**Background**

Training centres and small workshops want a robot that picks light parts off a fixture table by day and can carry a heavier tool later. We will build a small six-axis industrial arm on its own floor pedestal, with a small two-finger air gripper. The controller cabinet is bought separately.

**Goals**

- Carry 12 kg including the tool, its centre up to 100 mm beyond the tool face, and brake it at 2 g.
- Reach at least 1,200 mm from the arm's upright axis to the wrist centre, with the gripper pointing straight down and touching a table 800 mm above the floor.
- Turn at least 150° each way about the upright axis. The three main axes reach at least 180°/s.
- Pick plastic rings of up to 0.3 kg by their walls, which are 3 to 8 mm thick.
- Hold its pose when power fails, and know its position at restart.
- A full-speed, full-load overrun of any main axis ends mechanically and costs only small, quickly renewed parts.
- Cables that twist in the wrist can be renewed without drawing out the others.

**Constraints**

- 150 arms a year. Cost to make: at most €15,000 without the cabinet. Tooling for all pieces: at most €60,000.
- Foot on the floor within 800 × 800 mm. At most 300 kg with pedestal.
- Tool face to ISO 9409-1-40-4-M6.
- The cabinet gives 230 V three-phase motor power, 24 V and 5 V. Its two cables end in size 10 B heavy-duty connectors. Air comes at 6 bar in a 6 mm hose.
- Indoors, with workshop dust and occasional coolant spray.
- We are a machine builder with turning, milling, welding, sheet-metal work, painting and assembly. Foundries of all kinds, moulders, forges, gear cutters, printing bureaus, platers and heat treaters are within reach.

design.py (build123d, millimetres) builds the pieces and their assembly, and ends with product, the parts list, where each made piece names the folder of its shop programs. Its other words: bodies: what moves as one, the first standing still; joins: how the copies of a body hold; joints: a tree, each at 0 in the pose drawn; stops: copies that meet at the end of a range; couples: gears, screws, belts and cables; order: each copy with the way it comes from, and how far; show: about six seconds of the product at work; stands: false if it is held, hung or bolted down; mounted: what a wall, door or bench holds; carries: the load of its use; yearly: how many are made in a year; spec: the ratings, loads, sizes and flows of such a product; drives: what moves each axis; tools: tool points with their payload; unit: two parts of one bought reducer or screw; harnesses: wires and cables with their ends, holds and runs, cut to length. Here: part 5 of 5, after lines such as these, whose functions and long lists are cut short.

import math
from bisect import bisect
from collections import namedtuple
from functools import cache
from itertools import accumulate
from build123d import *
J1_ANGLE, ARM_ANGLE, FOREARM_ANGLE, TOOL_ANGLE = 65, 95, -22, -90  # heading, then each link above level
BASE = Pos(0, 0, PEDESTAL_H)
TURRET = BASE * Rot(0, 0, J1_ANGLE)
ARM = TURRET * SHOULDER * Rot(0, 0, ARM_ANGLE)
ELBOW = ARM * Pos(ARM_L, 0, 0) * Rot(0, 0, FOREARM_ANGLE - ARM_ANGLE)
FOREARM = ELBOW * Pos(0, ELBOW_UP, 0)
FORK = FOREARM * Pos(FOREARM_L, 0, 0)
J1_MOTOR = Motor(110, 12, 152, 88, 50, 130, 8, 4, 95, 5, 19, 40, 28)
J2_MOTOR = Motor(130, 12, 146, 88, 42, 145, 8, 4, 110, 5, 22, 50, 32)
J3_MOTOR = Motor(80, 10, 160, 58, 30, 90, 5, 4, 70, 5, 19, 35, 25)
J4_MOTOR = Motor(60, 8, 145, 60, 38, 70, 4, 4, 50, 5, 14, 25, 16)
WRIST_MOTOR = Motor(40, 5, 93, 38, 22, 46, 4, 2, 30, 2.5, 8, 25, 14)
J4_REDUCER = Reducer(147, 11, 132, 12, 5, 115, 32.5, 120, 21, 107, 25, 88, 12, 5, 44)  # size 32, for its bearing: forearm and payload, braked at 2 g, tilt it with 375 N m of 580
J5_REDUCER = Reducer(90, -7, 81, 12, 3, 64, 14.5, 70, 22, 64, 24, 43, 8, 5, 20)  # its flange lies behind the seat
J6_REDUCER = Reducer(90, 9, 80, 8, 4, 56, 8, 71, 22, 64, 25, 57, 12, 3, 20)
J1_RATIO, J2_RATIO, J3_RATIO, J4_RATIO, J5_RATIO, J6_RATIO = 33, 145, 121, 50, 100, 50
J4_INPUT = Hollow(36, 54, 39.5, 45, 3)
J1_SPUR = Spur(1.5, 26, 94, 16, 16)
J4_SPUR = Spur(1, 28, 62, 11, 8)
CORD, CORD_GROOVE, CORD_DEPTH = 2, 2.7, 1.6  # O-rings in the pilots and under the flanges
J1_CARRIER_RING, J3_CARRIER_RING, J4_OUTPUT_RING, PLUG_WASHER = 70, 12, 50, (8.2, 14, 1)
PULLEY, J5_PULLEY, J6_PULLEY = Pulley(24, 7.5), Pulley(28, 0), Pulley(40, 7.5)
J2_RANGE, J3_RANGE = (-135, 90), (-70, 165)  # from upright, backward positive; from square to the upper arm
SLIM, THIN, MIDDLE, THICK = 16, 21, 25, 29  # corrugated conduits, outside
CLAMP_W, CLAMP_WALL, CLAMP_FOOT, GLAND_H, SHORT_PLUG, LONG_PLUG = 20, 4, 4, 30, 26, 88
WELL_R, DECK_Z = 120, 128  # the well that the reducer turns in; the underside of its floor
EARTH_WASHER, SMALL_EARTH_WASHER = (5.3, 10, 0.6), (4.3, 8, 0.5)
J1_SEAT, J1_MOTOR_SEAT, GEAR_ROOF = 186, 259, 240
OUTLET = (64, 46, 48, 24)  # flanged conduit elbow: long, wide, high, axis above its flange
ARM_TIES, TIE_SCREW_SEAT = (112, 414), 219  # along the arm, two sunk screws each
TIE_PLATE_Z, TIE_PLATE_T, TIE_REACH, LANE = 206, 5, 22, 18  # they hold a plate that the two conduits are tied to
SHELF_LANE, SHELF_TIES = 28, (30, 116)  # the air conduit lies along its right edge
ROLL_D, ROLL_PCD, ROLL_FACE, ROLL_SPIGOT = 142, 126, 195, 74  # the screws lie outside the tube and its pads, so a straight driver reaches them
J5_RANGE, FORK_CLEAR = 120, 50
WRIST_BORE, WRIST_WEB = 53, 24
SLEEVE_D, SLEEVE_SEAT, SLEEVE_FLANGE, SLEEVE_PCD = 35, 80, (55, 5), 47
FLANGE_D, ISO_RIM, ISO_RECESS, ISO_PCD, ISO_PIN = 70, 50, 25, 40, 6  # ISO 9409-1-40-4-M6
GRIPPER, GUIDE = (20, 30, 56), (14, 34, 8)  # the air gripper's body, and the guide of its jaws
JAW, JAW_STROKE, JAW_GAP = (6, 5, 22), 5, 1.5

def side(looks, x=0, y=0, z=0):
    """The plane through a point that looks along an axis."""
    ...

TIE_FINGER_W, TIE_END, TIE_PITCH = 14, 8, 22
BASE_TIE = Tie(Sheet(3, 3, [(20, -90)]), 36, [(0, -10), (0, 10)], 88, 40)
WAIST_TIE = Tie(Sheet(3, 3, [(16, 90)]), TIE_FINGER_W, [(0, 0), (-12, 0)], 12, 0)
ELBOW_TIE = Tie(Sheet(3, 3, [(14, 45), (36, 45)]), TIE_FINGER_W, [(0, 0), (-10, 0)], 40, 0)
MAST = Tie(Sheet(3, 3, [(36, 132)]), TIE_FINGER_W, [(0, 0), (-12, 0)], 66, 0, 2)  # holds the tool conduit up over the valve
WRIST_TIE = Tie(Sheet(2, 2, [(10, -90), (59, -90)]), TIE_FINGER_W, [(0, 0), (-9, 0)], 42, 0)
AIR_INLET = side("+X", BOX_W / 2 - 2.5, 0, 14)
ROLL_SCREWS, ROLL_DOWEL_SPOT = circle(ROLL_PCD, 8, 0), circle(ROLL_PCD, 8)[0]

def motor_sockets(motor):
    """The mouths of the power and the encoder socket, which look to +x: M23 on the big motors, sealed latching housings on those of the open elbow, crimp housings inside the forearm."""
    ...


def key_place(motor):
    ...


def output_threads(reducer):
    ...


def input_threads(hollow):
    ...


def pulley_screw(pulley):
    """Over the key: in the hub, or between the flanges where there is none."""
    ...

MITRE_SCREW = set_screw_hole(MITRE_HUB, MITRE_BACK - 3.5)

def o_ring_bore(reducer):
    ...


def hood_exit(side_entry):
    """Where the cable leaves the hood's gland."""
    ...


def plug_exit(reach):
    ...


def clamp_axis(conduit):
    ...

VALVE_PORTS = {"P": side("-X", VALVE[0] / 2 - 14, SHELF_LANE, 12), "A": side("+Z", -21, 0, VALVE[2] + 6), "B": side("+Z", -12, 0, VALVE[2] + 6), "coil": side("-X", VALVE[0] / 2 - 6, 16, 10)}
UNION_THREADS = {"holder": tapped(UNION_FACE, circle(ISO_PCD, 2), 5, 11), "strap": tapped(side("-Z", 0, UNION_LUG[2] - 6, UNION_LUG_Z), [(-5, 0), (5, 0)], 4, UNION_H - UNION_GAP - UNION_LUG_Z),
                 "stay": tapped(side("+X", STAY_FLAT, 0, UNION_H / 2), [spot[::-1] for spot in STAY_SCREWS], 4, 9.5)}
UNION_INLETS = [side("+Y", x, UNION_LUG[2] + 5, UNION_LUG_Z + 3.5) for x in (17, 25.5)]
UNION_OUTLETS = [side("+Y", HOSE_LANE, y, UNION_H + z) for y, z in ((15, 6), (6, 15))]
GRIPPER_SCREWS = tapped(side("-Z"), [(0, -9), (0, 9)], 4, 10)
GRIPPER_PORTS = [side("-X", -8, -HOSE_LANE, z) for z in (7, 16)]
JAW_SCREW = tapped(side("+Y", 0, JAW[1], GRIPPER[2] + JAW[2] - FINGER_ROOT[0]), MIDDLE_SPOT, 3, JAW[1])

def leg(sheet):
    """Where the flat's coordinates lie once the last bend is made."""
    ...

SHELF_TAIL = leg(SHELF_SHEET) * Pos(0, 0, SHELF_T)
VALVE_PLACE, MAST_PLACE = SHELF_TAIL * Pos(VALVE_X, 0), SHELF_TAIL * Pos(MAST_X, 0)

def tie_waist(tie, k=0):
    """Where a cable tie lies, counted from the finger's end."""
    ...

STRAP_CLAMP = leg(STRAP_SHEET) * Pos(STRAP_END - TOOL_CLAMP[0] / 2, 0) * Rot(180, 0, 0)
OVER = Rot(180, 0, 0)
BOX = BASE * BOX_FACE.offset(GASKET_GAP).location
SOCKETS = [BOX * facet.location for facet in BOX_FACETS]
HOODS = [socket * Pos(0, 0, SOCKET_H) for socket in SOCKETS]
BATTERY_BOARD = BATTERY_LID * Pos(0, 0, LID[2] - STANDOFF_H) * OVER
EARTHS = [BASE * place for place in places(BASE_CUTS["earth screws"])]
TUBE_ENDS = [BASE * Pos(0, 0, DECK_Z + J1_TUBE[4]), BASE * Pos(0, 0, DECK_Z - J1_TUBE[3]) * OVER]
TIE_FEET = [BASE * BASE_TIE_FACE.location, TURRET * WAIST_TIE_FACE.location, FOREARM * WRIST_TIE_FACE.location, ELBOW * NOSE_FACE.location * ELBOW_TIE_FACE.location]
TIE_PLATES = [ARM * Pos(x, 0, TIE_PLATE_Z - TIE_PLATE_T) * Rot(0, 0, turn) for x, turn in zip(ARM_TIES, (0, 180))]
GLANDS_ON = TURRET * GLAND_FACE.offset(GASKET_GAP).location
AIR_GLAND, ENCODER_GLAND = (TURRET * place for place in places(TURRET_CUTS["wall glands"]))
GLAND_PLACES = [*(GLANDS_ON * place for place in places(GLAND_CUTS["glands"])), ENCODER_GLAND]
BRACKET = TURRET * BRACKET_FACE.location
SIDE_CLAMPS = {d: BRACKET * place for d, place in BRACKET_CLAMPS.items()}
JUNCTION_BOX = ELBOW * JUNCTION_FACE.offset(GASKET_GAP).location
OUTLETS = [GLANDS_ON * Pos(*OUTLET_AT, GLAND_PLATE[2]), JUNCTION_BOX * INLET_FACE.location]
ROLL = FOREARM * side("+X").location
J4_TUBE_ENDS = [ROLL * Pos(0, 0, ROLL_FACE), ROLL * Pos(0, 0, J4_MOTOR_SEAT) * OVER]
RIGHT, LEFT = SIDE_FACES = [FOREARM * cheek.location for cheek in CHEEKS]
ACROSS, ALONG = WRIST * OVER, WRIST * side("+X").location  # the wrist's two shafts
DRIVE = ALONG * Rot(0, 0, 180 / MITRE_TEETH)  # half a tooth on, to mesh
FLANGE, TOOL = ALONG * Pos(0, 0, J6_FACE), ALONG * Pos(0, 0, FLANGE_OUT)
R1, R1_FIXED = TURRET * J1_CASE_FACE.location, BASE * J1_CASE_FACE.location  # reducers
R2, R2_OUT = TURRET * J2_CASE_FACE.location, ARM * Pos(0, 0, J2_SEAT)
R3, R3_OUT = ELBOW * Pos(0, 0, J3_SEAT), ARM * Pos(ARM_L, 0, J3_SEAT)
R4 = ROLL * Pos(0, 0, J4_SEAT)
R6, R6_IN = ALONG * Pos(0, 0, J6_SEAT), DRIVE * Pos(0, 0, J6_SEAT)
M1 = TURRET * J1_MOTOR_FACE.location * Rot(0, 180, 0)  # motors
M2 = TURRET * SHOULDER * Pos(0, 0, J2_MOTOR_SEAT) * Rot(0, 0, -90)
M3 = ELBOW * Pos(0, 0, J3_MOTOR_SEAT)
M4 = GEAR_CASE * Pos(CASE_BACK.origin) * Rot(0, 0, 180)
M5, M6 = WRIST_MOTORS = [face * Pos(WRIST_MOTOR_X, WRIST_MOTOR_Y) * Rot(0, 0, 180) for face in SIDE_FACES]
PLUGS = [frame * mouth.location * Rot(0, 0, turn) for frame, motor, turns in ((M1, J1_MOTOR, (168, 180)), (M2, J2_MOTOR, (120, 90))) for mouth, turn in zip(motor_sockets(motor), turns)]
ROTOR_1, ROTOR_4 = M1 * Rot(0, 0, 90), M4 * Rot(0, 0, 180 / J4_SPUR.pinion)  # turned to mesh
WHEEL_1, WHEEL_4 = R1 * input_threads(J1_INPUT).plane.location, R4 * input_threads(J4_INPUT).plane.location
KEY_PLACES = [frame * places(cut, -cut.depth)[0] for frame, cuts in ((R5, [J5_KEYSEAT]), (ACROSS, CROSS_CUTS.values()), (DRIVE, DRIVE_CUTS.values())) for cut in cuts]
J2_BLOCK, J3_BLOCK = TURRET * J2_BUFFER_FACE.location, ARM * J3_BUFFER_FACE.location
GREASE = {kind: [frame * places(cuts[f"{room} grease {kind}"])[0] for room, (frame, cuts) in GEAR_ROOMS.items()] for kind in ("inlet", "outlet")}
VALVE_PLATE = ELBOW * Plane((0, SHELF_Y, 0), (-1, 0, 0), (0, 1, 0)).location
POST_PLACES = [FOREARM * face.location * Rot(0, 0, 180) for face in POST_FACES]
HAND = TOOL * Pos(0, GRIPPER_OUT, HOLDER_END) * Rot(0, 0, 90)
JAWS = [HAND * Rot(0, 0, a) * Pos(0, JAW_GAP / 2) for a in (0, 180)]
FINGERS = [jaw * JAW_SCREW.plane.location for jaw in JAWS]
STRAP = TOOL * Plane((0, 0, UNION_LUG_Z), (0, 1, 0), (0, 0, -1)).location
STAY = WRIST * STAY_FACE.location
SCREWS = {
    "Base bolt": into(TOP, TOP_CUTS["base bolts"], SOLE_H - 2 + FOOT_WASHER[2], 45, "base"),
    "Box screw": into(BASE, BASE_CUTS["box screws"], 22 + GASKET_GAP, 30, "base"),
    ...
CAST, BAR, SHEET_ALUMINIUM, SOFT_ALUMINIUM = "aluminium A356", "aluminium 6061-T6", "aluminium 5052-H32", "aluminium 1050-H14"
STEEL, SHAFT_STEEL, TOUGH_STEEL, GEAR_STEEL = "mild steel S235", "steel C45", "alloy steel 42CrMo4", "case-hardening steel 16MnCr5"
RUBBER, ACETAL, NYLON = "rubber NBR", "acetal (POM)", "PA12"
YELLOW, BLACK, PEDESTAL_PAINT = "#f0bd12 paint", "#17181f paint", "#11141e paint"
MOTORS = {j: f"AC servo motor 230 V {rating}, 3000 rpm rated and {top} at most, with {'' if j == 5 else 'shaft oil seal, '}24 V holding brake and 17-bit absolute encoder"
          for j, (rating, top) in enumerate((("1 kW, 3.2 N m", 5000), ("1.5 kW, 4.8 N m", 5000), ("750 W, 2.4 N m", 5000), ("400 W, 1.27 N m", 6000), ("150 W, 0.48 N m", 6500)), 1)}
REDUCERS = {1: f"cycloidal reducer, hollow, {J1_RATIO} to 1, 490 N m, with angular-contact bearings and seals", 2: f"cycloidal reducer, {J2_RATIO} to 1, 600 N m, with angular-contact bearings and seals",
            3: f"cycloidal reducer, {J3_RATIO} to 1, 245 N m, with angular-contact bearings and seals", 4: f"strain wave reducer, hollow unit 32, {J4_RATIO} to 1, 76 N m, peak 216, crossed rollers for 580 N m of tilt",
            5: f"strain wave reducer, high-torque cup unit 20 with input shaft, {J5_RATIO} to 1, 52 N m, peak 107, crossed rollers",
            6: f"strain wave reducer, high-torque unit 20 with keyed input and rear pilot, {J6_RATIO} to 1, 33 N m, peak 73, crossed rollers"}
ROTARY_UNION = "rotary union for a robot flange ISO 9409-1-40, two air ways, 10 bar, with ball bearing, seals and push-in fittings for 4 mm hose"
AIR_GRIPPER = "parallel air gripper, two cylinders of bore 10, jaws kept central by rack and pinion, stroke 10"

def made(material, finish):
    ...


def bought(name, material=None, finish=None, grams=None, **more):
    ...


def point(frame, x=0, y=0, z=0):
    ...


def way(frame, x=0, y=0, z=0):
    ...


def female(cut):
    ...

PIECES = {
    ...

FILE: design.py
    "J4 tube bush": (["elbow"] * 2, made(ACETAL, "white plastic")),
    "J4 reducer case": (["elbow"], bought(REDUCERS[4], "alloy steel", "blackened steel", 2800)),
    "J4 reducer output": (["forearm"], bought(REDUCERS[4], "alloy steel", "bright steel", 1200, threads=female(output_threads(J4_REDUCER)))),
    "J4 reducer input": (["j4 input"], bought(REDUCERS[4], "alloy steel", "bright steel", 360, threads=female(input_threads(J4_INPUT)))),
    "J4 O-ring": (["elbow"], bought(f"ORING {o_ring_bore(J4_REDUCER):g}x{CORD}")),
    "Junction gasket": (["elbow"], made(RUBBER, "black rubber")),
    "Junction box": (["elbow"], made(BAR, BLACK)),
    "Valve plate": (["elbow"], made(STEEL, BLACK)),
    "Valve": (["elbow"], bought("5/2 solenoid valve 24 V 1 W with push-in fittings and silencers", "aluminium", "aluminium", 70)),
    "Roll flange": (["forearm"], made(BAR, BLACK)),
    "J4 lip seal": (["forearm"], bought("rotary shaft seal 30 x 42 x 7, type A, nbr", "rubber NBR", "black rubber", 8)),
    "J4 output O-ring": (["forearm"], bought(f"ORING {J4_OUTPUT_RING}x{CORD}")),
    "Roll dowel": (["forearm"], bought("ISO2338 5x12")),
    "Forearm": (["forearm"], made(CAST, BLACK)),
    "Conduit post": (["forearm"] * 2, made(STEEL, BLACK)),
    "Conduit clip": (["forearm"] * 2, bought("open conduit clip 25", "PA6", "black plastic", 14)),
    "Motor plate": (["forearm"] * 2, made(STEEL, "zinc steel")),
    "Wrist motor": (["forearm"] * 2, bought(MOTORS[5], "aluminium", BLACK, 680)),
    "Wrist rotor": (["j5 rotor", "j6 rotor"], bought(MOTORS[5], "steel", "bright steel", 170)),
    "Wrist motor key": (["j5 rotor", "j6 rotor"], bought("parallel key DIN 6885 A 2 x 2 x 14", "steel", "bright steel", 0.4)),
    "Pulley": (["j5 rotor", "j6 rotor"], bought("timing pulley HTD 3M, 24 teeth, 9 mm belt, bore 8 with keyway", "aluminium 6061", "aluminium", 14, threads=female(pulley_screw(PULLEY)))),
    "J5 pulley": (["j5 input"], bought("timing pulley HTD 3M, 28 teeth, 9 mm belt, bore 8 with keyway", "aluminium 6061", "aluminium", 16, threads=female(pulley_screw(J5_PULLEY)))),
    "J6 pulley": (["cross shaft"], bought("timing pulley HTD 3M, 40 teeth, 9 mm belt, bore 8 with keyway", "aluminium 6061", "aluminium", 39, threads=female(pulley_screw(J6_PULLEY)))),
    "J5 belt": (["forearm"], bought("timing belt round-tooth 3 mm, 9 wide, endless, 324 long, 108 teeth", "rubber", "black rubber", 6, flexible=True)),
    "J6 belt": (["forearm"], bought("timing belt round-tooth 3 mm, 9 wide, endless, 342 long, 114 teeth", "rubber", "black rubber", 6, flexible=True)),
    "Cover gasket": (["forearm"] * 2, made(RUBBER, "black rubber")),
    "Belt cover": (["forearm"] * 2, made(NYLON, YELLOW)),
    "J5 reducer case": (["forearm"], bought(REDUCERS[5], "alloy steel", "blackened steel", 590)),
    "J5 reducer output": (["wrist"], bought(REDUCERS[5], "alloy steel", "bright steel", 480, threads=female(output_threads(J5_REDUCER)))),
    "J5 reducer input": (["j5 input"], bought(REDUCERS[5], "alloy steel", "bright steel", 100)),
    "Bearing cap": (["forearm"], made(BAR, "aluminium")),
    "Side lip seal": (["forearm"], bought("rotary shaft seal 28 x 40 x 7, type A, nbr", "rubber NBR", "black rubber", 7)),
    "Side bearing outer": (["forearm"], bought("BEARING 6805")),
    "Side bearing inner": (["wrist"], bought("BEARING 6805")),
    "Wrist body": (["wrist"], made(CAST, YELLOW)),
    "Trunnion": (["wrist"], made(SHAFT_STEEL, "bright steel")),
    "Bearing sleeve": (["wrist"], made(BAR, "aluminium")),
    "Trunnion O-ring": (["wrist"], bought(f"ORING {WRIST_BORE}x{CORD}")),
    "Sleeve O-ring": (["wrist"], bought(f"ORING {SLEEVE_D}x{CORD}")),
    "Shaft lip seal": (["wrist"] * 2, bought("rotary shaft seal 10 x 16 x 4, type A, nbr", "rubber NBR", "black rubber", 0.8)),
    "Wave washer": (["wrist"] * 2, bought("wave spring washer for bearing 698, 18.6 x 15.3 x 0.25, 1.6 free, 25 N", "spring steel", "blackened steel", 0.17, flexible=True)),
    "Shaft bearing outer": (["wrist"] * 4, bought("BEARING 698")),
    "Shaft bearing inner": (["cross shaft", "cross shaft", "j6 input", "j6 input"], bought("BEARING 698")),
    "Cross shaft": (["cross shaft"], made(SHAFT_STEEL, "bright steel")),
    "Drive shaft": (["j6 input"], made(SHAFT_STEEL, "bright steel")),
    "Shim": (["cross shaft", "cross shaft", "j6 input"], bought("shim ring 8 x 10 x 1", "steel", "bright steel", 0.2)),
    "Mitre gear": (["cross shaft", "j6 input"], bought("mitre bevel gear, module 1.25, 20 teeth, bore 8 with keyway, hardened", "steel", "bright steel", 26, threads=female(MITRE_SCREW))),
    "Shaft key": (["j5 input", "cross shaft", "cross shaft", "j6 input", "j6 input"], bought("parallel key DIN 6885 A 2 x 2 x 10", "steel", "bright steel", 0.3)),
    "J6 reducer case": (["wrist"], bought(REDUCERS[6], "alloy steel", "blackened steel", 440)),
    "J6 reducer output": (["flange"], bought(REDUCERS[6], "alloy steel", "bright steel", 460, threads=female(output_threads(J6_REDUCER)))),
    "J6 reducer input": (["j6 input"], bought(REDUCERS[6], "alloy steel", "bright steel", 80)),
    "Tool flange": (["flange"], made(SHAFT_STEEL, "blackened steel")),
    "Tool dowel": (["flange"], bought("ISO2338 6x12")),
    "Union rotor": (["flange"], bought(ROTARY_UNION, "aluminium", "black paint", 135, threads=female(UNION_THREADS["holder"]))),
    "Union ring": (["wrist"], bought(ROTARY_UNION, "aluminium", "aluminium", 85, threads=female(UNION_THREADS["strap"]) + female(UNION_THREADS["stay"]))),
    "Union stay": (["wrist"], made(STEEL, "zinc steel")),
    "Gripper holder": (["flange"], made(BAR, "aluminium")),
    "Tool strap": (["wrist"], made(STEEL, "zinc steel")),
    "Gripper": (["flange"], bought(AIR_GRIPPER, "aluminium", "aluminium", 115, threads=female(GRIPPER_SCREWS))),
    "Jaw": (["jaw a", "jaw b"], bought(AIR_GRIPPER, "steel", "bright steel", 8, threads=female(JAW_SCREW))),
    "Finger": (["jaw a", "jaw b"], made(BAR, "aluminium")),
    **{name: (s.body if isinstance(s.body, list) else [s.body] * len(s.seats), {"bought": f"{s.standard} M{s.m}x{s.length}", "finish": "zinc steel" if name in ("Socket screw", "Earth screw") else "blackened steel"})
       for name, s in SCREWS.items()},
}


def copies(*names):
    """Every copy of these pieces; a name with a number stands for itself."""
    return [copy for name in names for copy in ([f"{name}-{k + 1}" for k in range(len(PIECES[name][0]))] if name in PIECES else [name])]


BODIES = {}
for piece_name, (its_bodies, _) in PIECES.items():
    for its_copy, its_body in zip(copies(piece_name), its_bodies):
        BODIES.setdefault(its_body, []).append(its_copy)


# ---------------------------------------------------------------- Order of assembly
def put(*names, on=None, travel=60):
    """A step; the pieces come down the z axis of the place `on`."""
    return {"put": copies(*names), **({"from": way(on, z=1), "travel": travel} if on else {})}


def screw(name, *numbers, travel=0, aside=None):
    """Screws come along their axis; where a link stands in that line, they are brought to it from the side."""
    kind = SCREWS[name]
    step = put(*([f"{name}-{k}" for k in numbers] or [name]), on=kind.seats[numbers[0] - 1 if numbers else 0], travel=travel or kind.length + 4)
    return {"put": step["put"], "path": [[step["travel"] * v for v in step["from"]], [150 * v for v in aside]]} if aside else step


def group(name, *steps):
    return {"group": name, "steps": list(steps)}


def reducer(j):
    return [f"J{j} reducer {part}" for part in ("case", "output", "input")]


def keyed_motor(j, rotor, motor):
    return [put(f"J{j} motor", f"J{j} rotor"), put(f"J{j} motor O-ring", on=rotor), put(f"J{j} key", on=rotor * key_place(motor), travel=20)]


def bearing(k, on):
    return put(f"Shaft bearing outer-{k}", f"Shaft bearing inner-{k}", on=on, travel=40)


def shaft_key(k):
    return put(f"Shaft key-{k}", on=KEY_PLACES[k - 1], travel=20)


def grease_ports(k):
    return [put(f"Grease nipple-{k}", on=GREASE["inlet"][k - 1], travel=20), put(f"Plug washer-{k}", on=GREASE["outlet"][k - 1], travel=20), screw("Grease plug", k)]


def wrist_shaft(k, shaft, frame):
    """What goes into the trunnion or the sleeve."""
    return [put(f"Shaft lip seal-{k}", on=frame * OVER), bearing(2 * k - 1, frame * OVER), put(shaft, on=frame, travel=90), put(f"Wave washer-{k}", on=frame), bearing(2 * k, frame),
            put(f"Shim-{2 * k - 1}", on=frame * OVER), shaft_key(2 * k), put(f"Mitre gear-{k}", on=frame * OVER), screw("Mitre screw", k)]


def wrist_drive(k, face):
    return [group(f"wrist motor {k}", put(f"Wrist motor-{k}", f"Wrist rotor-{k}"), put(f"Motor plate-{k}", on=face), screw("Wrist motor screw", 2 * k - 1, 2 * k, travel=130),
                  put(f"Wrist motor key-{k}", on=WRIST_MOTORS[k - 1] * key_place(WRIST_MOTOR), travel=20), put(f"Pulley-{k}", on=face), screw("Pulley screw", k)),
            put(f"@wrist motor {k}", on=face, travel=130), screw("Motor plate screw", 3 * k - 2, 3 * k - 1, 3 * k),
            {"put": [f"J{k + 4} belt-1"], "in_place": "wound"}]  # the endless belt slides on with the motor's pulley, and the plate is then drawn back in its slots


ORDER = [
    put("Floor plate"), put("Column half-1", on=BASE), put("Column half-2", on=BASE, travel=620), put("Top plate", on=BASE),
    put("Anchor stud", on=BASE), put("Anchor washer", on=BASE), put("Anchor nut", on=BASE), put("Base dowel", "Diamond pin", on=BASE),
    group("waist", put("Turret"), put("J1 lip seal", on=R1, travel=100), put("J1 stop sleeve", on=R1, travel=100), put("J1 stop pin", on=R1, travel=100), screw("Stop pin screw"),
          {"put": copies("Waist tie bracket"), "path": [[0, 0, 20], [10 * v for v in way(TURRET, y=-1)], [0, 0, 150]]}, screw("Waist tie screw"),
          group("J1 reducer", put(*reducer(1)), put("J1 O-ring", on=WHEEL_1), put("J1 centre gear", on=WHEEL_1), screw("J1 gear screw")),
          put("@J1 reducer", on=R1, travel=100), screw("J1 case screw"),
          group("foot", put("Base"), put("J1 carrier O-ring", on=BASE)), put("@foot", on=R1), screw("J1 carrier screw"), put("Tube O-ring", on=R1, travel=140),
          group("J1 tube", put("J1 cable tube"), *(put(f"Tube bush-{k}", on=mouth) for k, mouth in enumerate(TUBE_ENDS, 1))), put("@J1 tube", on=R1, travel=280), screw("Tube screw")),
    put("@waist", on=BASE), put("Foot washer", on=BASE, travel=30), screw("Base bolt"),
    *grease_ports(1), *grease_ports(2), put("Air gland", "Conduit gland-4", on=AIR_GLAND, travel=12),
    group("J1 drive", *keyed_motor(1, ROTOR_1, J1_MOTOR), put("J1 pinion", on=M1), screw("J1 pinion screw")), put("@J1 drive", on=BASE, travel=250), screw("J1 motor screw"),
    put("Centring O-ring", on=R2), put("J2 centring sleeve", on=R2, travel=170),
    group("J2 reducer", put(*reducer(2)), put("J2 O-ring", on=R2 * OVER, travel=90)), put("@J2 reducer", on=R2, travel=170), screw("J2 case screw"),
    group("J2 drive", *keyed_motor(2, M2, J2_MOTOR)), put("@J2 drive", on=M2 * OVER, travel=220), screw("J2 motor screw"),
    put("J2 buffer", on=R2), screw("J2 buffer screw"), put("Conduit bracket", on=BRACKET), screw("Bracket screw"),
    group("upper arm", put("Upper arm"), *({"put": [f"Tie plate-{k}"], "path": [[85 * v for v in way(plate, x=-1)], [60 * v for v in way(plate, z=1)]]} for k, plate in enumerate(TIE_PLATES, 1)), screw("Tie plate screw"),
          put("J3 buffer", on=J3_BLOCK), screw("J3 buffer screw")),
    put("@upper arm", on=ARM, travel=100), screw("J2 carrier screw"), put("Shoulder cap", on=ARM, travel=100), screw("Hub cap screw", 1, 2, 3),
    group("elbow", put("Elbow housing"),
          group("J3 drive", *keyed_motor(3, M3, J3_MOTOR), put("J3 motor cup", on=M3), screw("J3 motor screw"),
                group("J3 reducer", put(*reducer(3)), put("J3 O-ring", on=R3 * OVER)), put("@J3 reducer", on=R3, travel=70)),
          put("@J3 drive", on=R3, travel=290), screw("J3 case screw"),
          group("J4 drive", put("J4 gear case"), group("J4 tube", put("J4 cable tube"), *(put(f"J4 tube bush-{k}", on=mouth) for k, mouth in enumerate(J4_TUBE_ENDS, 1))), put("@J4 tube", on=WHEEL_4, travel=120),
                put("Elbow tie bracket", on=WHEEL_4), screw("Elbow tie screw"), *grease_ports(4),
                # The wrist's harness is threaded through the tube and tied here; reducer, roll flange and forearm later slide over its free end.
                group("J4 motor", *keyed_motor(4, ROTOR_4, J4_MOTOR), put("J4 pinion", on=M4), screw("J4 pinion screw")), put("@J4 motor", on=WHEEL_4, travel=110), screw("J4 motor screw", travel=200)),
          put("@J4 drive", on=R4, travel=250), screw("Gear case screw"),
          group("J4 reducer", put(*reducer(4)), put("J4 O-ring", on=WHEEL_4), put("J4 gear", on=WHEEL_4), screw("J4 gear screw")), put("@J4 reducer", on=R4, travel=110), screw("J4 case screw"),
          group("roll flange", put("Roll flange"), put("J4 lip seal", "Roll dowel", on=R4), put("J4 output O-ring", on=R4 * OVER)), put("@roll flange", on=R4), screw("J4 output screw")),
    # The J3 carrier goes on with its two grease ways over the two O-rings.
    put("J3 carrier O-ring", on=R3 * OVER), put("@elbow", on=R3 * OVER), screw("J3 carrier screw"), *grease_ports(3), put("Elbow cap", on=ARM), screw("Hub cap screw", 4, 5, 6),
    group("forearm", put("Forearm"), group("wrist body", put("Wrist body"), *grease_ports(5)), put("@wrist body", on=R4, travel=130),
          group("J5 reducer", put(*reducer(5)), shaft_key(1), put("J5 pulley", on=RIGHT), screw("J5 pulley screw")), put("@J5 reducer", on=RIGHT), screw("J5 case screw"), screw("J5 output screw"),
          put("Trunnion O-ring", on=LEFT), group("cross shaft", put("Trunnion"), *wrist_shaft(1, "Cross shaft", ACROSS)), put("@cross shaft", on=LEFT), screw("Trunnion screw"),
          group("bearing cap", put("Bearing cap"), put("Side bearing outer", "Side bearing inner", on=RIGHT), put("Side lip seal", on=RIGHT)), put("@bearing cap", on=LEFT), screw("Cap screw"),
          put("Shim-2", on=LEFT), shaft_key(3), put("J6 pulley", on=LEFT), screw("J6 pulley screw"),
          put("Sleeve O-ring", on=ALONG), group("drive shaft", put("Bearing sleeve"), *wrist_shaft(2, "Drive shaft", DRIVE), shaft_key(5)),
          put("@drive shaft", on=ALONG, travel=120), screw("Sleeve screw"), put(*reducer(6), on=ALONG), screw("J6 case screw"), put("Tool flange", on=ALONG), screw("Flange screw"),
          {"put": copies("Wrist tie bracket"), "path": [[60 * v for v in way(RIGHT, x=1)], [80 * v for v in way(RIGHT, z=1)]]}, screw("Wrist tie screw")),
    # Each of the forearm's screws has 220 mm free along its axis, and comes on the bit of a straight driver laid beside the tube.
    put("@forearm", on=R4), *(screw("Forearm screw", k, travel=150, aside=way(ROLL, *spot)) for k, spot in enumerate(ROLL_SCREWS, 1)),
    put("Conduit post", on=POST_PLACES[0]), screw("Post screw"), put("Conduit clip", on=POST_PLACES[0]), screw("Clip screw"),
    group("valve", put("Valve plate"), put("Valve", on=VALVE_PLATE * SHELF_TAIL), screw("Valve screw"), put("Conduit mast", on=VALVE_PLATE * SHELF_TAIL), screw("Mast screw")),
    put("@valve", on=VALVE_PLATE), screw("Valve plate screw"),
    put("Side clamp", on=BRACKET), screw("Upper clamp screw"), put("Thick clamp", on=SIDE_CLAMPS[THICK]), screw("Lower clamp screw"),
    put("Junction gasket", on=JUNCTION_BOX),
    # The wrist's harness is tied in the forearm here, with J4 at its zero.
    *wrist_drive(1, RIGHT), *wrist_drive(2, LEFT),
    put("Gland gasket", on=GLANDS_ON), put("Base tie bracket", on=BOX, travel=100), screw("Base tie screw"), put("Box gasket", on=BOX),
    # The arm's harness is drawn up through the J1 tube here, and tied with J1 at its zero. Its branches hang out of the turret with bare crimp contacts.
    put("Earth lock washer-1", "Earth lock washer-2", on=BOX), screw("Earth screw"),
    # The gland plate slides over these free ends, then the conduits, and only then do the contacts go into the motors' plugs.
    group("gland plate", put("Gland plate"), put(*copies("Conduit gland")[:3], on=GLANDS_ON), put("Conduit elbow-1", on=GLANDS_ON), screw("Outlet screw")),
    put("@gland plate", on=GLANDS_ON), put(*copies("Earth lock washer")[2:], on=GLANDS_ON), screw("Gland plate screw"),
    put("Power plug", "Angled plug-1", on=PLUGS[0]), put("Angled plug-2", "Angled plug-3", on=PLUGS[2], travel=30),
    # The thick conduit is led up the arm and the junction box slides over its free end; the housings are fitted and plugged before the box is screwed down.
    group("junction box", put("Junction box"), put("Junction lock washer", on=JUNCTION_BOX), put("Conduit elbow-2", on=JUNCTION_BOX), screw("Inlet screw", travel=62)),
    put("@junction box", on=JUNCTION_BOX), screw("Junction screw", travel=84, aside=way(ELBOW, z=-1)),
    put("Connector box", on=BOX), screw("Box screw"), put("Air inlet", on=BOX * AIR_INLET.location),
    put("Socket housing-1", on=SOCKETS[0]), screw("Socket screw", 1, 2, 3, 4), put("Power insert", on=SOCKETS[0]),

    put("Socket housing-2", on=SOCKETS[1]), screw("Socket screw", 5, 6, 7, 8), put("Signal insert", on=SOCKETS[1]), put("Lid gasket", on=BOX),
    group("battery", put("Battery lid"), put("Standoff", on=BOX), put("Battery board", on=BATTERY_BOARD), screw("Board screw")), put("@battery", on=BOX), screw("Lid screw"),
    put("Cover gasket-1", on=RIGHT), put("Belt cover-1", on=RIGHT), screw("Cover screw", 1, 2, 3, 4, 5), put("Cover gasket-2", on=LEFT), put("Belt cover-2", on=LEFT), screw("Cover screw", 6, 7, 8, 9, 10),
    group("union", put("Union rotor", "Union ring"), put("Tool strap", on=STRAP), screw("Strap screw"), put("Tool clamp", on=STRAP * STRAP_CLAMP), screw("Tool clamp screw")),
    put("Tool dowel", on=TOOL), put("@union", on=TOOL), screw("Union screw"), put("Union stay", on=STAY), screw("Stay screw"), screw("Ring screw"),
    group("hand", put("Gripper", "Jaw"), put("Finger-1", on=FINGERS[0]), screw("Finger screw", 1), put("Finger-2", on=FINGERS[1]), screw("Finger screw", 2), put("Gripper holder", on=STRAP), screw("Gripper screw")),
    put("@hand", on=TOOL), screw("Holder screw"),
    put("Power hood", on=HOODS[0]), put("Signal hood", on=HOODS[1]),
]


# ---------------------------------------------------------------- Wiring
# The controller's cabinet is left out; its two cables end open on the floor. What they bring:
#   Motor power, 230 V three-phase from six servo amplifiers, through the power insert, six pins an axis (U, V, W, earth, brake, brake 0 V):
#     J1 5 A, J2 7.5 A, J3 4.2 A, J4 2.6 A, J5 and J6 1.5 A, and three times that for seconds.
#   Brakes, 24 V from one output of each amplifier, 0.3 to 0.8 A; they close by spring when it drops.
#   Encoders, 5 V 0.15 A and one RS-485 pair each, through the signal insert, six pins an axis.
#   Screens, each by its drain wire from the frame contact of its motor's encoder socket through signal pins 39 to 44 to the amplifier's earth.
#   Encoder backup, 3.6 V 50 uA each, from the battery board in the connector box.
#   Gripper valve, 24 V 0.05 A from a digital output, on signal pins 37 and 38; air at 6 bar through the union in the connector box.
#   Earth, from each insert to its screw in the base, and to each motor's case, which bonds the link that it sits on.
#     Serrated washers cut through the coats of the gland plate and the junction box and bond them by their screws.
#   The mains breaker and the fuses of the 24 V and 5 V outputs are in the cabinet; the cells have theirs on the battery board.
#   The stop buttons and the gate switch are wired to the cabinet, where they cut the amplifiers and the brakes' 24 V.
AXES, WRIST_AXES, ENCODER_PINS = range(1, 7), (5, 6), range(1, 8)
PHASES = {1: ("AWG18", 5), 2: ("AWG16", 7.5), 3: ("AWG18", 4.2), 4: ("AWG20", 2.6), 5: ("AWG22", 1.5), 6: ("AWG22", 1.5)}
BRAKE_AMPS = {1: 0.6, 2: 0.8, 3: 0.45, 4: 0.35, 5: 0.3, 6: 0.3}
CONDUIT = {SLIM: "conduit 11", THIN: "conduit 15", MIDDLE: "conduit 18", THICK: "conduit 21"}


def end(on, by, frame, **more):
    """A plug or terminal that leaves along the z axis of a place."""
    return {"on": on, "by": by, "at": point(frame), "out": way(frame, z=1), "row": way(frame, x=1), **more}


def hold(frame, **how):
    """The harness passes along the x axis of a place."""
    return {**how, "at": point(frame), "along": way(frame, x=1)}


def led(frame, *spots):
    return [point(frame, *spot) for spot in spots]


def in_conduit(size, *via):
    return {"via": list(via), "cover": CONDUIT[size]}


def motor_loop(start, stop, *poles):
    """A thin conduit with single motor wires, which never moves: the fitter bends it into an upright loop over the J1 motor."""
    loop = Edge.make_bezier(*poles)
    return {**in_conduit(SLIM, start, round(loop.length), *led(TURRET, *(loop @ (k / 16) for k in range(1, 16))), stop), "dressed": True}


def sleeved(*via):
    return {"via": list(via), "cover": "braid"}


def tied(tie, foot, bundle, k=0):
    """Where a bundle of this diameter lies on a tie bracket's finger, on the outer side of the bend."""
    t, angle = tie.sheet.t, tie.sheet.bends[-1][1]
    return foot * leg(tie.sheet) * tie_waist(tie, k) * Pos(0, 0, t / 2 - math.copysign((t + bundle) / 2, angle))


def motor_wires(j, start, stop):
    """start, stop: a plug, and how many of its pins come before this motor's."""
    size, amps = PHASES[j]
    cores = [(f"U{j}", f"{size} red PTFE flex", amps), (f"V{j}", f"{size} white PTFE flex", amps), (f"W{j}", f"{size} black PTFE flex", amps), ("PE", f"{size} green-yellow PTFE flex", 0),
             (f"BRAKE{j}", "AWG22 brown PTFE flex", BRAKE_AMPS[j]), (f"BRAKE{j}_0V", "AWG22 blue PTFE flex", BRAKE_AMPS[j])]
    return [[net, *(f"{plug}.{before + pin}" for plug, before in (start, stop)), wire, load] for pin, (net, wire, load) in enumerate(cores, 1)]


def encoder_cable(j, start, stop, mm2=0.25, d=5):
    """start, stop: a plug, and its pins for the six cores and the screen."""
    cores = [(f"ENC{j}_5V", "red", 0.15), (f"ENC{j}_0V", "black", 0.15), (f"SD{j}_P", "blue", 0.02), (f"SD{j}_N", "white", 0.02), (f"BAT{j}", "brown", 0.001), ("BAT_0V", "grey", 0.001), (f"SCREEN{j}", "clear", 0)]
    return {"kind": f"6x{mm2} screened torsion robot cable, twisted pairs", "d": d, "from": start[0], "to": stop[0],
            "cores": [[net, str(a), str(b), colour, amps] for (net, colour, amps), a, b in zip(cores, start[1], stop[1])]}


def motor_plug(j):
    """Where the arm's harness ends for this motor."""
    return ("wrist power", 6 * WRIST_AXES.index(j)) if j in WRIST_AXES else (f"motor {j}", 0)


def encoder_plug(j):
    return ("wrist signal", [7 * WRIST_AXES.index(j) + pin for pin in ENCODER_PINS]) if j in WRIST_AXES else (f"encoder {j}", ENCODER_PINS)


ALONG_Z = Rot(0, -90, 0)
SEALED = ("Deutsch 6", "Deutsch 8")
CRIMPED = ("Mini-Fit 2x3", "Micro-Fit 2x4")
SMALL_MOTORS = {3: ("J3 motor-1", M3, J3_MOTOR, SEALED), 4: ("J4 motor-1", M4, J4_MOTOR, SEALED), 5: ("Wrist motor-1", M5, WRIST_MOTOR, CRIMPED), 6: ("Wrist motor-2", M6, WRIST_MOTOR, CRIMPED)}
PLUG_WAYS = {3: {"row": way(M3, z=1), "exit": way(ELBOW, y=-1)}, 4: {"row": way(M4, z=1)}}
INSERTS = {"Power": 42, "Signal": 75}
VALVE_AT = {name: VALVE_PLATE * VALVE_PLACE * port.location for name, port in VALVE_PORTS.items()}
OUTLET_MOUTH = Pos(-OUTLET[0] / 2 - 7, 0, OUTLET[3])
ARM_LANES = {"cables": (THICK, -LANE), "air": (MIDDLE, LANE)}
ARM_TIE_SPAN = ARM_TIES[1] - ARM_TIES[0] - 2 * TIE_REACH + 1
WAIST_BUNDLE, WRIST_BUNDLE = 22, 8
# The two harnesses part over the junction box, the motor wires in a sealed pair for 600 V; z points toward the arm's. Its seals are left off
PARTING = {"wrist power": ("Mini-Fit 2x6", ELBOW * side("+X", 16, -78, 8).location * Rot(0, 0, 90)), "wrist signal": ("Micro-Fit 2x7", ELBOW * side("+X", 4, -60, -14).location * Rot(0, 0, 90))}


def small_motor_ends(axes, **more):
    return {f"{name} {j}": end(on, by, frame * mouth.location, keyed="numbered sleeves", **PLUG_WAYS.get(j, {}), **more)
            for j, (on, frame, motor, plugs) in SMALL_MOTORS.items() if j in axes for name, by, mouth in zip(("motor", "encoder"), plugs, motor_sockets(motor))}


ARM_HARNESS = {
    "name": "Arm",
    "after": "Box gasket-1",
    "ends": {
        **{name.lower(): end(f"Socket housing-{k + 1}", f"heavy-duty {pins}", SOCKETS[k] * Pos(0, 0, 8) * OVER, drawn=f"{name} insert-1", amps=10, fitted_in_place=True, keyed="male and female inserts")
           for k, (name, pins) in enumerate(INSERTS.items())},
        "battery": {"board": "Battery board-1", "ref": "J1"},
        **{f"earth {k}": end(f"Earth screw-{k}", "ring M5", earth * Plane((0, 0, EARTH_WASHER[2]), (0, 0, 1), (0, -1, 0)).location) for k, earth in enumerate(EARTHS, 1)},
        "air": end("Air inlet-1", "fitting", BOX * AIR_INLET.offset(-14).location * OVER),
        **{name: end(f"J{name[-1]} motor-1", by, plug * plug_exit(reach).location, drawn=drawn, after=drawn, fitted_in_place=True, keyed="coded inserts") for name, by, plug, reach, drawn in zip(
            ("motor 1", "encoder 1", "motor 2", "encoder 2"), ("M23 6", "M23 9") * 2, PLUGS, (LONG_PLUG, *[SHORT_PLUG] * 3), copies("Power plug", "Angled plug"))},
        **small_motor_ends((3, 4), after="@junction box", fitted_in_place=True),
        **{name: end("Elbow housing-1", by, place, mates=f"Wrist.{name}", after="@junction box", fitted_in_place=True) for name, (by, place) in PARTING.items()},
        "valve air": end("Valve-1", "fitting", VALVE_AT["P"]),
        "valve coil": end("Valve-1", "JST XH 2", VALVE_AT["coil"]),
    },
    "holds": {
        "base tie": hold(tied(BASE_TIE, TIE_FEET[0], WAIST_BUNDLE), tie="Base tie bracket-1"),
        "waist": hold(tied(WAIST_TIE, TIE_FEET[1], WAIST_BUNDLE), tie="Waist tie bracket-1"),
        **{f"gland {k}": hold(place * Pos(0, 0, GLAND_H - 8) * ALONG_Z, by=f"Conduit gland-{k}", after="@gland plate") for k, place in enumerate(GLAND_PLACES, 1)},
        "air gland": hold(AIR_GLAND * Pos(0, 0, GLAND_H - 8) * ALONG_Z, by="Air gland-1"),
        "plug tie": hold(M1 * motor_sockets(J1_MOTOR)[0].location * Pos(22, 0, 36) * Rot(0, 0, 90) * Rot(0, 20, 0), tie="Power plug-1", after="Power plug-1"),
        "outlet": hold(OUTLETS[0] * OUTLET_MOUTH, by="Conduit elbow-1", after="@gland plate"),
        "inlet": hold(OUTLETS[1] * OUTLET_MOUTH, by="Conduit elbow-2", after="@junction box"),
        "cables clamp": hold(SIDE_CLAMPS[THICK] * Pos(0, 0, clamp_axis(THICK)), by="Thick clamp-1", after="@gland plate"),
        "air clamp": hold(SIDE_CLAMPS[MIDDLE] * Pos(0, 0, clamp_axis(MIDDLE)), by="Side clamp-1"),
        **{f"{name} tie {k}": hold(ARM * Pos(x + s * TIE_REACH, y, TIE_PLATE_Z - TIE_PLATE_T - d / 2 - 0.5), tie=f"Tie plate-{k}", after="@gland plate")
           for name, (d, y) in ARM_LANES.items() for k, s, x in zip((1, 2), (1, -1), ARM_TIES)},
        **{f"shelf tie {k}": hold(VALVE_PLATE * SHELF_TAIL * Pos(x, SHELF_LANE, MIDDLE / 2), tie="Valve plate-1") for k, x in enumerate(SHELF_TIES, 1)},
        "elbow fork": hold(ELBOW * Pos(56, -80, 0) * Rot(0, 0, 100)),
    },
    "runs": [
        # The tails let each insert be drawn out of its housing.
        sleeved("power", 225, point(BASE, -150, -68, 95), point(BASE, -105, -30, 85), "base tie"), ["signal", 190, point(BASE, -165, 5, 100), "base tie"], ["air", 150, "base tie"], ["battery", 170, "signal"],
        ["power", 140, "earth 1"], ["signal", 140, "earth 2"],
        # J1's turn winds and unwinds a loop that lies round the axis in the base.
        sleeved("base tie", 780, *led(BASE, (0, 100, 50), (105, 10, 25), (50, -98, 22), (-35, -85, 35), (-20, -25, 65), (0, 0, DECK_Z), (0, 0, GEAR_ROOF)), "waist"),
        sleeved("waist", 120, "gland 1"), ["waist", 135, "gland 2"], sleeved("waist", 145, "gland 3"), ["waist", 230, *led(TURRET, (22, -40, 325), (65, -55, 290)), "gland 4"],
        ["waist", 195, *led(TURRET, (-25, -40, 318), (-70, -40, 292)), "air gland"], sleeved("waist", 145, point(OUTLETS[0]), "outlet"),
        motor_loop("gland 1", "motor 1", (-19, -25, 394), (-84, -25, 487), (30, -165, 660), (-250, 170, 695), (-155, 63, 496), (-155, 82, 408)),
        in_conduit(SLIM, "gland 2", 490, *led(TURRET, (-55, -66, 470), (-85, -60, 555), (-104, -18, 620), (-104, 48, 625), (-88, 88, 554)), "encoder 1"),
        motor_loop("gland 3", "plug tie", (9, -42, 414), (-47, -42, 493), (30, -115, 695), (-255, 155, 645), (-128, 112, 470), (-99, 112, 369)),
        in_conduit(SLIM, "plug tie", 375, *led(TURRET, (-82, 140, 310), (-25, 185, 275), (65, 178, 258)), "motor 2"),
        in_conduit(SLIM, "gland 4", 178, point(TURRET, 98, 120, 282), "encoder 2"),
        in_conduit(THICK, "outlet", 540, *led(TURRET, (-170, -22, 300), (-235, -38, 268), (-265, -95, 243), (-245, -169, 220), (-165, -205, 203)), "cables clamp",
                   430, *led(TURRET, (90, -255, 205), (165, -275, 270), (185, -225, 370)), "cables tie 1", ARM_TIE_SPAN, "cables tie 2",
                   750, *led(ELBOW, (58, -4, 194), (128, 70, 214), (219, 104, 180), (268, 76, 92), (258, -8, 30), (199, -92, 4)), "inlet"),
        in_conduit(MIDDLE, "air gland", 505, *led(TURRET, (-102, 72, 300), (-145, 88, 300), (-192, 55, 300), (-205, -33, 300), (-184, -124, 295), (-114, -160, 275)), "air clamp"),
        in_conduit(MIDDLE, "air clamp", 430, *led(TURRET, (40, -215, 255), (100, -250, 285), (145, -230, 360)), "air tie 1", ARM_TIE_SPAN, "air tie 2",
                   520, *led(ELBOW, (13, -17, 186), (21, 34, 188), (69, 90, 180), (100, 142, 140), (80, 178, 70)), "shelf tie 1",
                   SHELF_TIES[1] - SHELF_TIES[0], "shelf tie 2"),
        ["shelf tie 2", 39, "valve air"], ["shelf tie 2", 48, "valve coil"],
        sleeved("inlet", 72, "elbow fork"), sleeved("elbow fork", 88, "motor 3"), ["elbow fork", 75, "encoder 3"],
        sleeved("elbow fork", 195, *led(ELBOW, (0, -52, 8), (-45, -35, 10)), "motor 4"), ["elbow fork", 195, *led(ELBOW, (0, -52, -6), (-45, -35, -10)), "encoder 4"],
        *(["elbow fork", long, name] for name, long in zip(PARTING, (33, 52))),
    ],
    "wires": [
        *(wire for j in AXES for wire in motor_wires(j, ("power", 6 * j - 6), motor_plug(j))),
        *(["PE", f"{name.lower()}.{pins}", f"earth {k}.1", "2.5 mm2 green-yellow"] for k, (name, pins) in enumerate(INSERTS.items(), 1)),
        *([net, f"battery.{2 * j - k}", f"signal.{6 * j - k}", f"AWG26 {colour}", 0.001] for j in AXES for net, k, colour in ((f"BAT{j}", 1, "red"), ("BAT_0V", 0, "black"))),
    ],
    "cables": [
        *(encoder_cable(j, ("signal", [*range(6 * j - 5, 6 * j + 1), 38 + j]), encoder_plug(j)) for j in AXES),
        {"kind": "PU hose 6x4", "d": 6, "from": "air", "to": "valve air"},
        {"kind": "2x0.25 robot cable", "d": 4.2, "from": "signal", "to": "valve coil", "cores": [["VALVE", "37", "1", "brown", 0.05], ["VALVE_0V", "38", "2", "blue", 0.05]]},
    ],
}

# Between its two ties the wrist's harness runs straight along J4, through acetal bushes and without a sleeve, so each wire twists by itself:
# 440 degrees a metre, where the 3 mm encoder cables bear 600.
WRIST_HARNESS = {
    "name": "Wrist",
    "after": "Elbow tie screw-1",
    "ends": {**{name: end("Elbow housing-1", by, place * OVER, mates=f"Arm.{name}", after="Junction gasket-1") for name, (by, place) in PARTING.items()}, **small_motor_ends(WRIST_AXES)},
    "holds": {"fork": hold(ELBOW * Pos(-54, -10, -28) * Rot(0, 0, 95)),
              "elbow tie": hold(tied(ELBOW_TIE, TIE_FEET[3], WRIST_BUNDLE), tie="Elbow tie bracket-1"),
              "wrist tie": hold(tied(WRIST_TIE, TIE_FEET[2], WRIST_BUNDLE), tie="Wrist tie bracket-1", after="Junction gasket-1")},
    "runs": [sleeved("wrist power", 119, *led(ELBOW, (-16, -64, 8), (-34, -43, 0)), "fork"), ["wrist signal", 86, "fork"],
             sleeved("fork", 140, *led(ELBOW, (-48, 32, -30), (-20, 51, -16)), "elbow tie"), ["elbow tie", 392, point(FOREARM, ROLL_FACE), "wrist tie"],
             *(["wrist tie", long, plug] for plug, long in (("motor 5", 90), ("motor 6", 100), ("encoder 5", 90), ("encoder 6", 105)))],
    "wires": [wire for j in WRIST_AXES for wire in motor_wires(j, motor_plug(j), (f"motor {j}", 0))],
    "cables": [encoder_cable(j, encoder_plug(j), (f"encoder {j}", ENCODER_PINS), 0.08, 3) for j in WRIST_AXES],
}

# The arch follows J4 and J5. J6 turns only the union's rotor, with the two short hoses to the gripper.
TOOL_HOSE = {"kind": "blue PU hose 4x2.5", "d": 4}
TOOL_HARNESS = {
    "name": "Gripper air",
    "ends": {**{f"valve {port}": end("Valve-1", "fitting", VALVE_AT[port]) for port in "AB"},
             **{f"union {port}": end("Union ring-1", "fitting", TOOL * mouth.location) for port, mouth in zip("AB", UNION_INLETS)}},
    "holds": {**{name: hold(tied(MAST, VALVE_PLATE * MAST_PLACE, THIN, k), tie="Conduit mast-1") for k, name in enumerate(("mast head", "mast foot"))},
              "strap": hold(STRAP * STRAP_CLAMP * Pos(0, 0, clamp_axis(THIN)), by="Tool clamp-1")},
    "runs": [*([f"valve {port}", long, "mast foot"] for port, long in (("A", 44), ("B", 52))),
             in_conduit(THIN, "mast foot", TIE_PITCH, "mast head", 1000, *led(ELBOW, (30, 295, 15), (200, 320, 70), (380, 300, 130), (530, 225, 175), (620, 95, 180)), "strap"),
             *(["strap", 105, f"union {port}"] for port in "AB")],
    "cables": [{**TOOL_HOSE, "from": f"valve {port}", "to": f"union {port}"} for port in "AB"],
}
HAND_HOSES = [{"name": f"Hand air {port}", "ends": {"union": end("Union rotor-1", "fitting", TOOL * outlet.location), "gripper": end("Gripper-1", "fitting", HAND * inlet.location)},
               "runs": [["union", long, "gripper"]], "cables": [{**TOOL_HOSE, "from": "union", "to": "gripper"}]} for port, outlet, inlet, long in zip("AB", UNION_OUTLETS, GRIPPER_PORTS, (52, 58))]


def controller_cable(name, k, kind, d, amps, long, *spots):
    """A bought cable from its hood down to the floor, where it goes on to the cabinet."""
    return {"name": f"{name} cable",
            "ends": {"hood": end(f"{name} insert-1", f"heavy-duty {INSERTS[name]}", HOODS[k] * hood_exit(k).location, drawn=f"{name} hood-1", amps=10),
                     "cabinet": {"by": "open", "at": list(spots[-1]), "out": [1, 0, 0]}},
            "runs": [["hood", long, *map(list, spots[:-1]), "cabinet"]], "cables": [{"kind": kind, "d": d, "from": "hood", "to": "cabinet", "amps": amps}]}


HARNESSES = [ARM_HARNESS, WRIST_HARNESS, TOOL_HARNESS, *HAND_HOSES,
             controller_cable("Power", 0, "grey robot motor cable", 16, 7.5, 900, (-385, -130, 640), (-350, -45, 380), (-379, -25, 200), (-465, -20, 50), (-600, -39, 10)),
             controller_cable("Signal", 1, "grey robot signal cable, screened", 14, 1, 970, (-305, -20, 630), (-280, 50, 330), (-352, 84, 120), (-430, 45, 20), (-600, -6, 8))]

# ---------------------------------------------------------------- The product
def hinge(name, on, moves, frame, limits=None, drawn=0):
    """A hinge about the z axis of a place; its limits are counted from the axis's own zero."""
    return {"name": name, "type": "hinge", "on": on, "moves": moves, "at": point(frame), "axis": way(frame, z=1), **({"range": [v - drawn for v in limits]} if limits else {})}


PAYLOAD_KG, PAYLOAD_OUT = 12, 100  # with the tool; its centre beyond the flange
JAW_JOINTS = {"jaw a": "Jaw-1", "jaw b": "Jaw-2"}

product = {
    "name": "Six-axis industrial arm, 12 kg, on a pedestal",
    "yearly": 150,
    "pieces": {name: what if "bought" in what else {"folder": name.lower().replace(" ", "_"), **what} for name, (_, what) in PIECES.items()},
    "bodies": BODIES,
    "joins": [
        *([half, plate, "weld"] for half in copies("Column half") for plate in ("Floor plate-1", "Top plate-1")), [*copies("Column half"), "weld"],  # MAG fillets and butt seams
        *([pin, "Top plate-1", "press"] for pin in copies("Base dowel", "Diamond pin")), ["Tool dowel-1", "Tool flange-1", "press"], ["Roll dowel-1", "Roll flange-1", "press"],
        *([standoff, "Battery lid-1", "press"] for standoff in copies("Standoff")),  # clinched: the sheet flows into a groove under the head
        ["J1 stop sleeve-1", "Turret-1", "press"], ["J4 cable tube-1", "J4 gear case-1", "press"],
        *([bush, tube, how] for name, tube in (("Tube bush", "J1 cable tube-1"), ("J4 tube bush", "J4 cable tube-1")) for bush in copies(name) for how in ("press", "snap")),
        *([seal, housing, "press"] for seal, housing in zip(copies("J1 lip seal", "J4 lip seal", "Side lip seal", "Shaft lip seal"), copies("Turret", "Roll flange", "Bearing cap", "Trunnion", "Bearing sleeve"))),
        ["Side bearing outer-1", "Bearing cap-1", "press"],
        *([f"Shaft bearing inner-{k}", "Cross shaft-1" if k < 3 else "Drive shaft-1", "press"] for k in range(1, 5)),
        ["Power insert-1", "Socket housing-1", "press"], ["Signal insert-1", "Socket housing-2", "press"],  # each is held by its own four captive M3 screws
        ["Power hood-1", "Socket housing-1", "snap"], ["Signal hood-1", "Socket housing-2", "snap"],  # two levers swing over the hood's studs
    ],
    "joints": [
        hinge("J1", "base", "turret", BASE * Pos(0, 0, J1_SEAT), (-170, 170), J1_ANGLE),
        hinge("J2", "turret", "upper arm", R2, J2_RANGE, ARM_ANGLE - 90),  # past 80 the controller limits J3, to keep the valve off the turret
        hinge("J3", "upper arm", "elbow", R3, J3_RANGE, FOREARM_ANGLE - ARM_ANGLE + 90),
        hinge("J4", "elbow", "forearm", R4, (-170, 170)),
        hinge("J5", "forearm", "wrist", FORK, (-J5_RANGE, J5_RANGE), TOOL_ANGLE - FOREARM_ANGLE),
        hinge("J6", "wrist", "flange", R6, (-360, 360)),
        hinge("j1 input", "turret", "j1 input", WHEEL_1), hinge("j1 rotor", "turret", "j1 rotor", M1 * OVER),
        hinge("j2 rotor", "turret", "j2 rotor", M2), hinge("j3 rotor", "elbow", "j3 rotor", M3),
        hinge("j4 input", "elbow", "j4 input", R4), hinge("j4 rotor", "elbow", "j4 rotor", M4),
        hinge("j5 input", "forearm", "j5 input", RIGHT), hinge("j5 rotor", "forearm", "j5 rotor", M5),
        hinge("j6 input", "wrist", "j6 input", R6), hinge("cross shaft", "wrist", "cross shaft", LEFT), hinge("j6 rotor", "forearm", "j6 rotor", M6),
        *({"name": name, "type": "slide", "on": "flange", "moves": name, "at": point(jaw, z=GRIPPER[2] + 4), "axis": way(jaw, y=1), "range": [0, JAW_STROKE]} for name, jaw in zip(JAW_JOINTS, JAWS)),
    ],
    "stops": [{"joint": name, "at": at, "between": [jaw, "Gripper-1"]} for name, jaw in JAW_JOINTS.items() for at in (0, JAW_STROKE)],
    "couples": [
        *({"follows": shaft, "drive": f"J{j}", "ratio": ratio, "between": [f"J{j} reducer input-1", f"J{j} reducer output-1"], "unit": True}
          for j, (shaft, ratio) in enumerate((("j1 input", -J1_RATIO), ("j2 rotor", J2_RATIO), ("j3 rotor", -J3_RATIO), ("j4 input", -J4_RATIO), ("j5 input", -J5_RATIO), ("j6 input", -J6_RATIO)), 1)),
        {"follows": "j1 rotor", "drive": "j1 input", "ratio": -J1_SPUR.wheel / J1_SPUR.pinion, "between": ["J1 pinion-1", "J1 centre gear-1"]},
        {"follows": "j4 rotor", "drive": "j4 input", "ratio": -J4_SPUR.wheel / J4_SPUR.pinion, "between": ["J4 pinion-1", "J4 gear-1"]},
        {"follows": "j5 rotor", "drive": "j5 input", "ratio": J5_PULLEY.teeth / PULLEY.teeth, "between": ["Pulley-1", "J5 pulley-1"], "belt": "J5 belt-1"},
        {"follows": "cross shaft", "drive": "j6 input", "ratio": -1, "between": ["Mitre gear-1", "Mitre gear-2"]},
        {"follows": "j6 rotor", "drive": "cross shaft", "ratio": J6_PULLEY.teeth / PULLEY.teeth, "between": ["Pulley-2", "J6 pulley-1"], "belt": "J6 belt-1"},  # J5's own angle adds to the rotor's
        {"follows": "jaw b", "drive": "jaw a", "ratio": 1, "between": ["Jaw-2", "Jaw-1"], "unit": True},
    ],
    # Motor torque x ratio x 0.8 (0.7 in the wrist), or the reducer's rating where that is less.
    "drives": [
        *({"joint": f"J{j}", "by": [f"J{j} motor-1", f"J{j} rotor-1"], "rated": rated, "peak": peak, "speed": speed, "brake": True}
          for j, (rated, peak, speed) in enumerate(((300, 850, 220), (555, 1500, 200), (232, 612, 240), (76, 216, 320)), 1)),
        {"joint": "J5", "by": ["Wrist motor-1", "Wrist rotor-1"], "rated": 39, "peak": 107, "speed": 320, "brake": True},
        {"joint": "J6", "by": ["Wrist motor-2", "Wrist rotor-2"], "rated": 28, "peak": 73, "speed": 450, "brake": True, "with": "J5"},
        {"joint": "jaw a", "by": ["Gripper-1", "Jaw-1"], "rated": 42, "peak": 47, "speed": 100},  # at each jaw, at 6 bar
    ],
    "tools": [{"on": "Tool flange-1", "at": point(TOOL, z=PAYLOAD_OUT), "payload_kg": PAYLOAD_KG}],
    "carries": [{"on": ["Tool flange-1"], "newtons": round(9.81 * PAYLOAD_KG)}],
    "harnesses": HARNESSES,
    "order": ORDER,
    "show": [
        {"move": {"J1": -60, "J2": -14, "J3": 6, "J5": 8, "J6": -90, "jaw a": JAW_STROKE}, "seconds": 1.3},
        {"move": {"J2": -24, "J3": 2, "J5": 22}, "seconds": 0.7},
        {"move": {"jaw a": 0}, "seconds": 0.3},
        {"move": {"J2": -4, "J3": 22, "J4": 45, "J5": 40, "J6": 120}, "seconds": 1.2},
        {"move": {"J1": -22, "J2": -30, "J3": 11, "J4": 0, "J5": 19, "J6": 0}, "seconds": 1.3},
        {"move": {"jaw a": JAW_STROKE}, "seconds": 0.3},
        {"move": {"J1": 0, "J2": 0, "J3": 0, "J5": 0, "jaw a": 0}, "seconds": 1},
    ],
    "stands": False,
    "mounted": copies("Floor plate", "Anchor stud"),
    "spec": {"grams": 240000, "volts": 230, "mates": [["Tool flange-1", f"PCD {ISO_PCD}"]],
             "loads": [{"on": "Tool flange-1", "newtons": round(3 * 9.81 * PAYLOAD_KG), "way": [0, 0, -1], "at": point(TOOL, z=PAYLOAD_OUT)}]},  # the payload at its centre, braked at 2 g
}
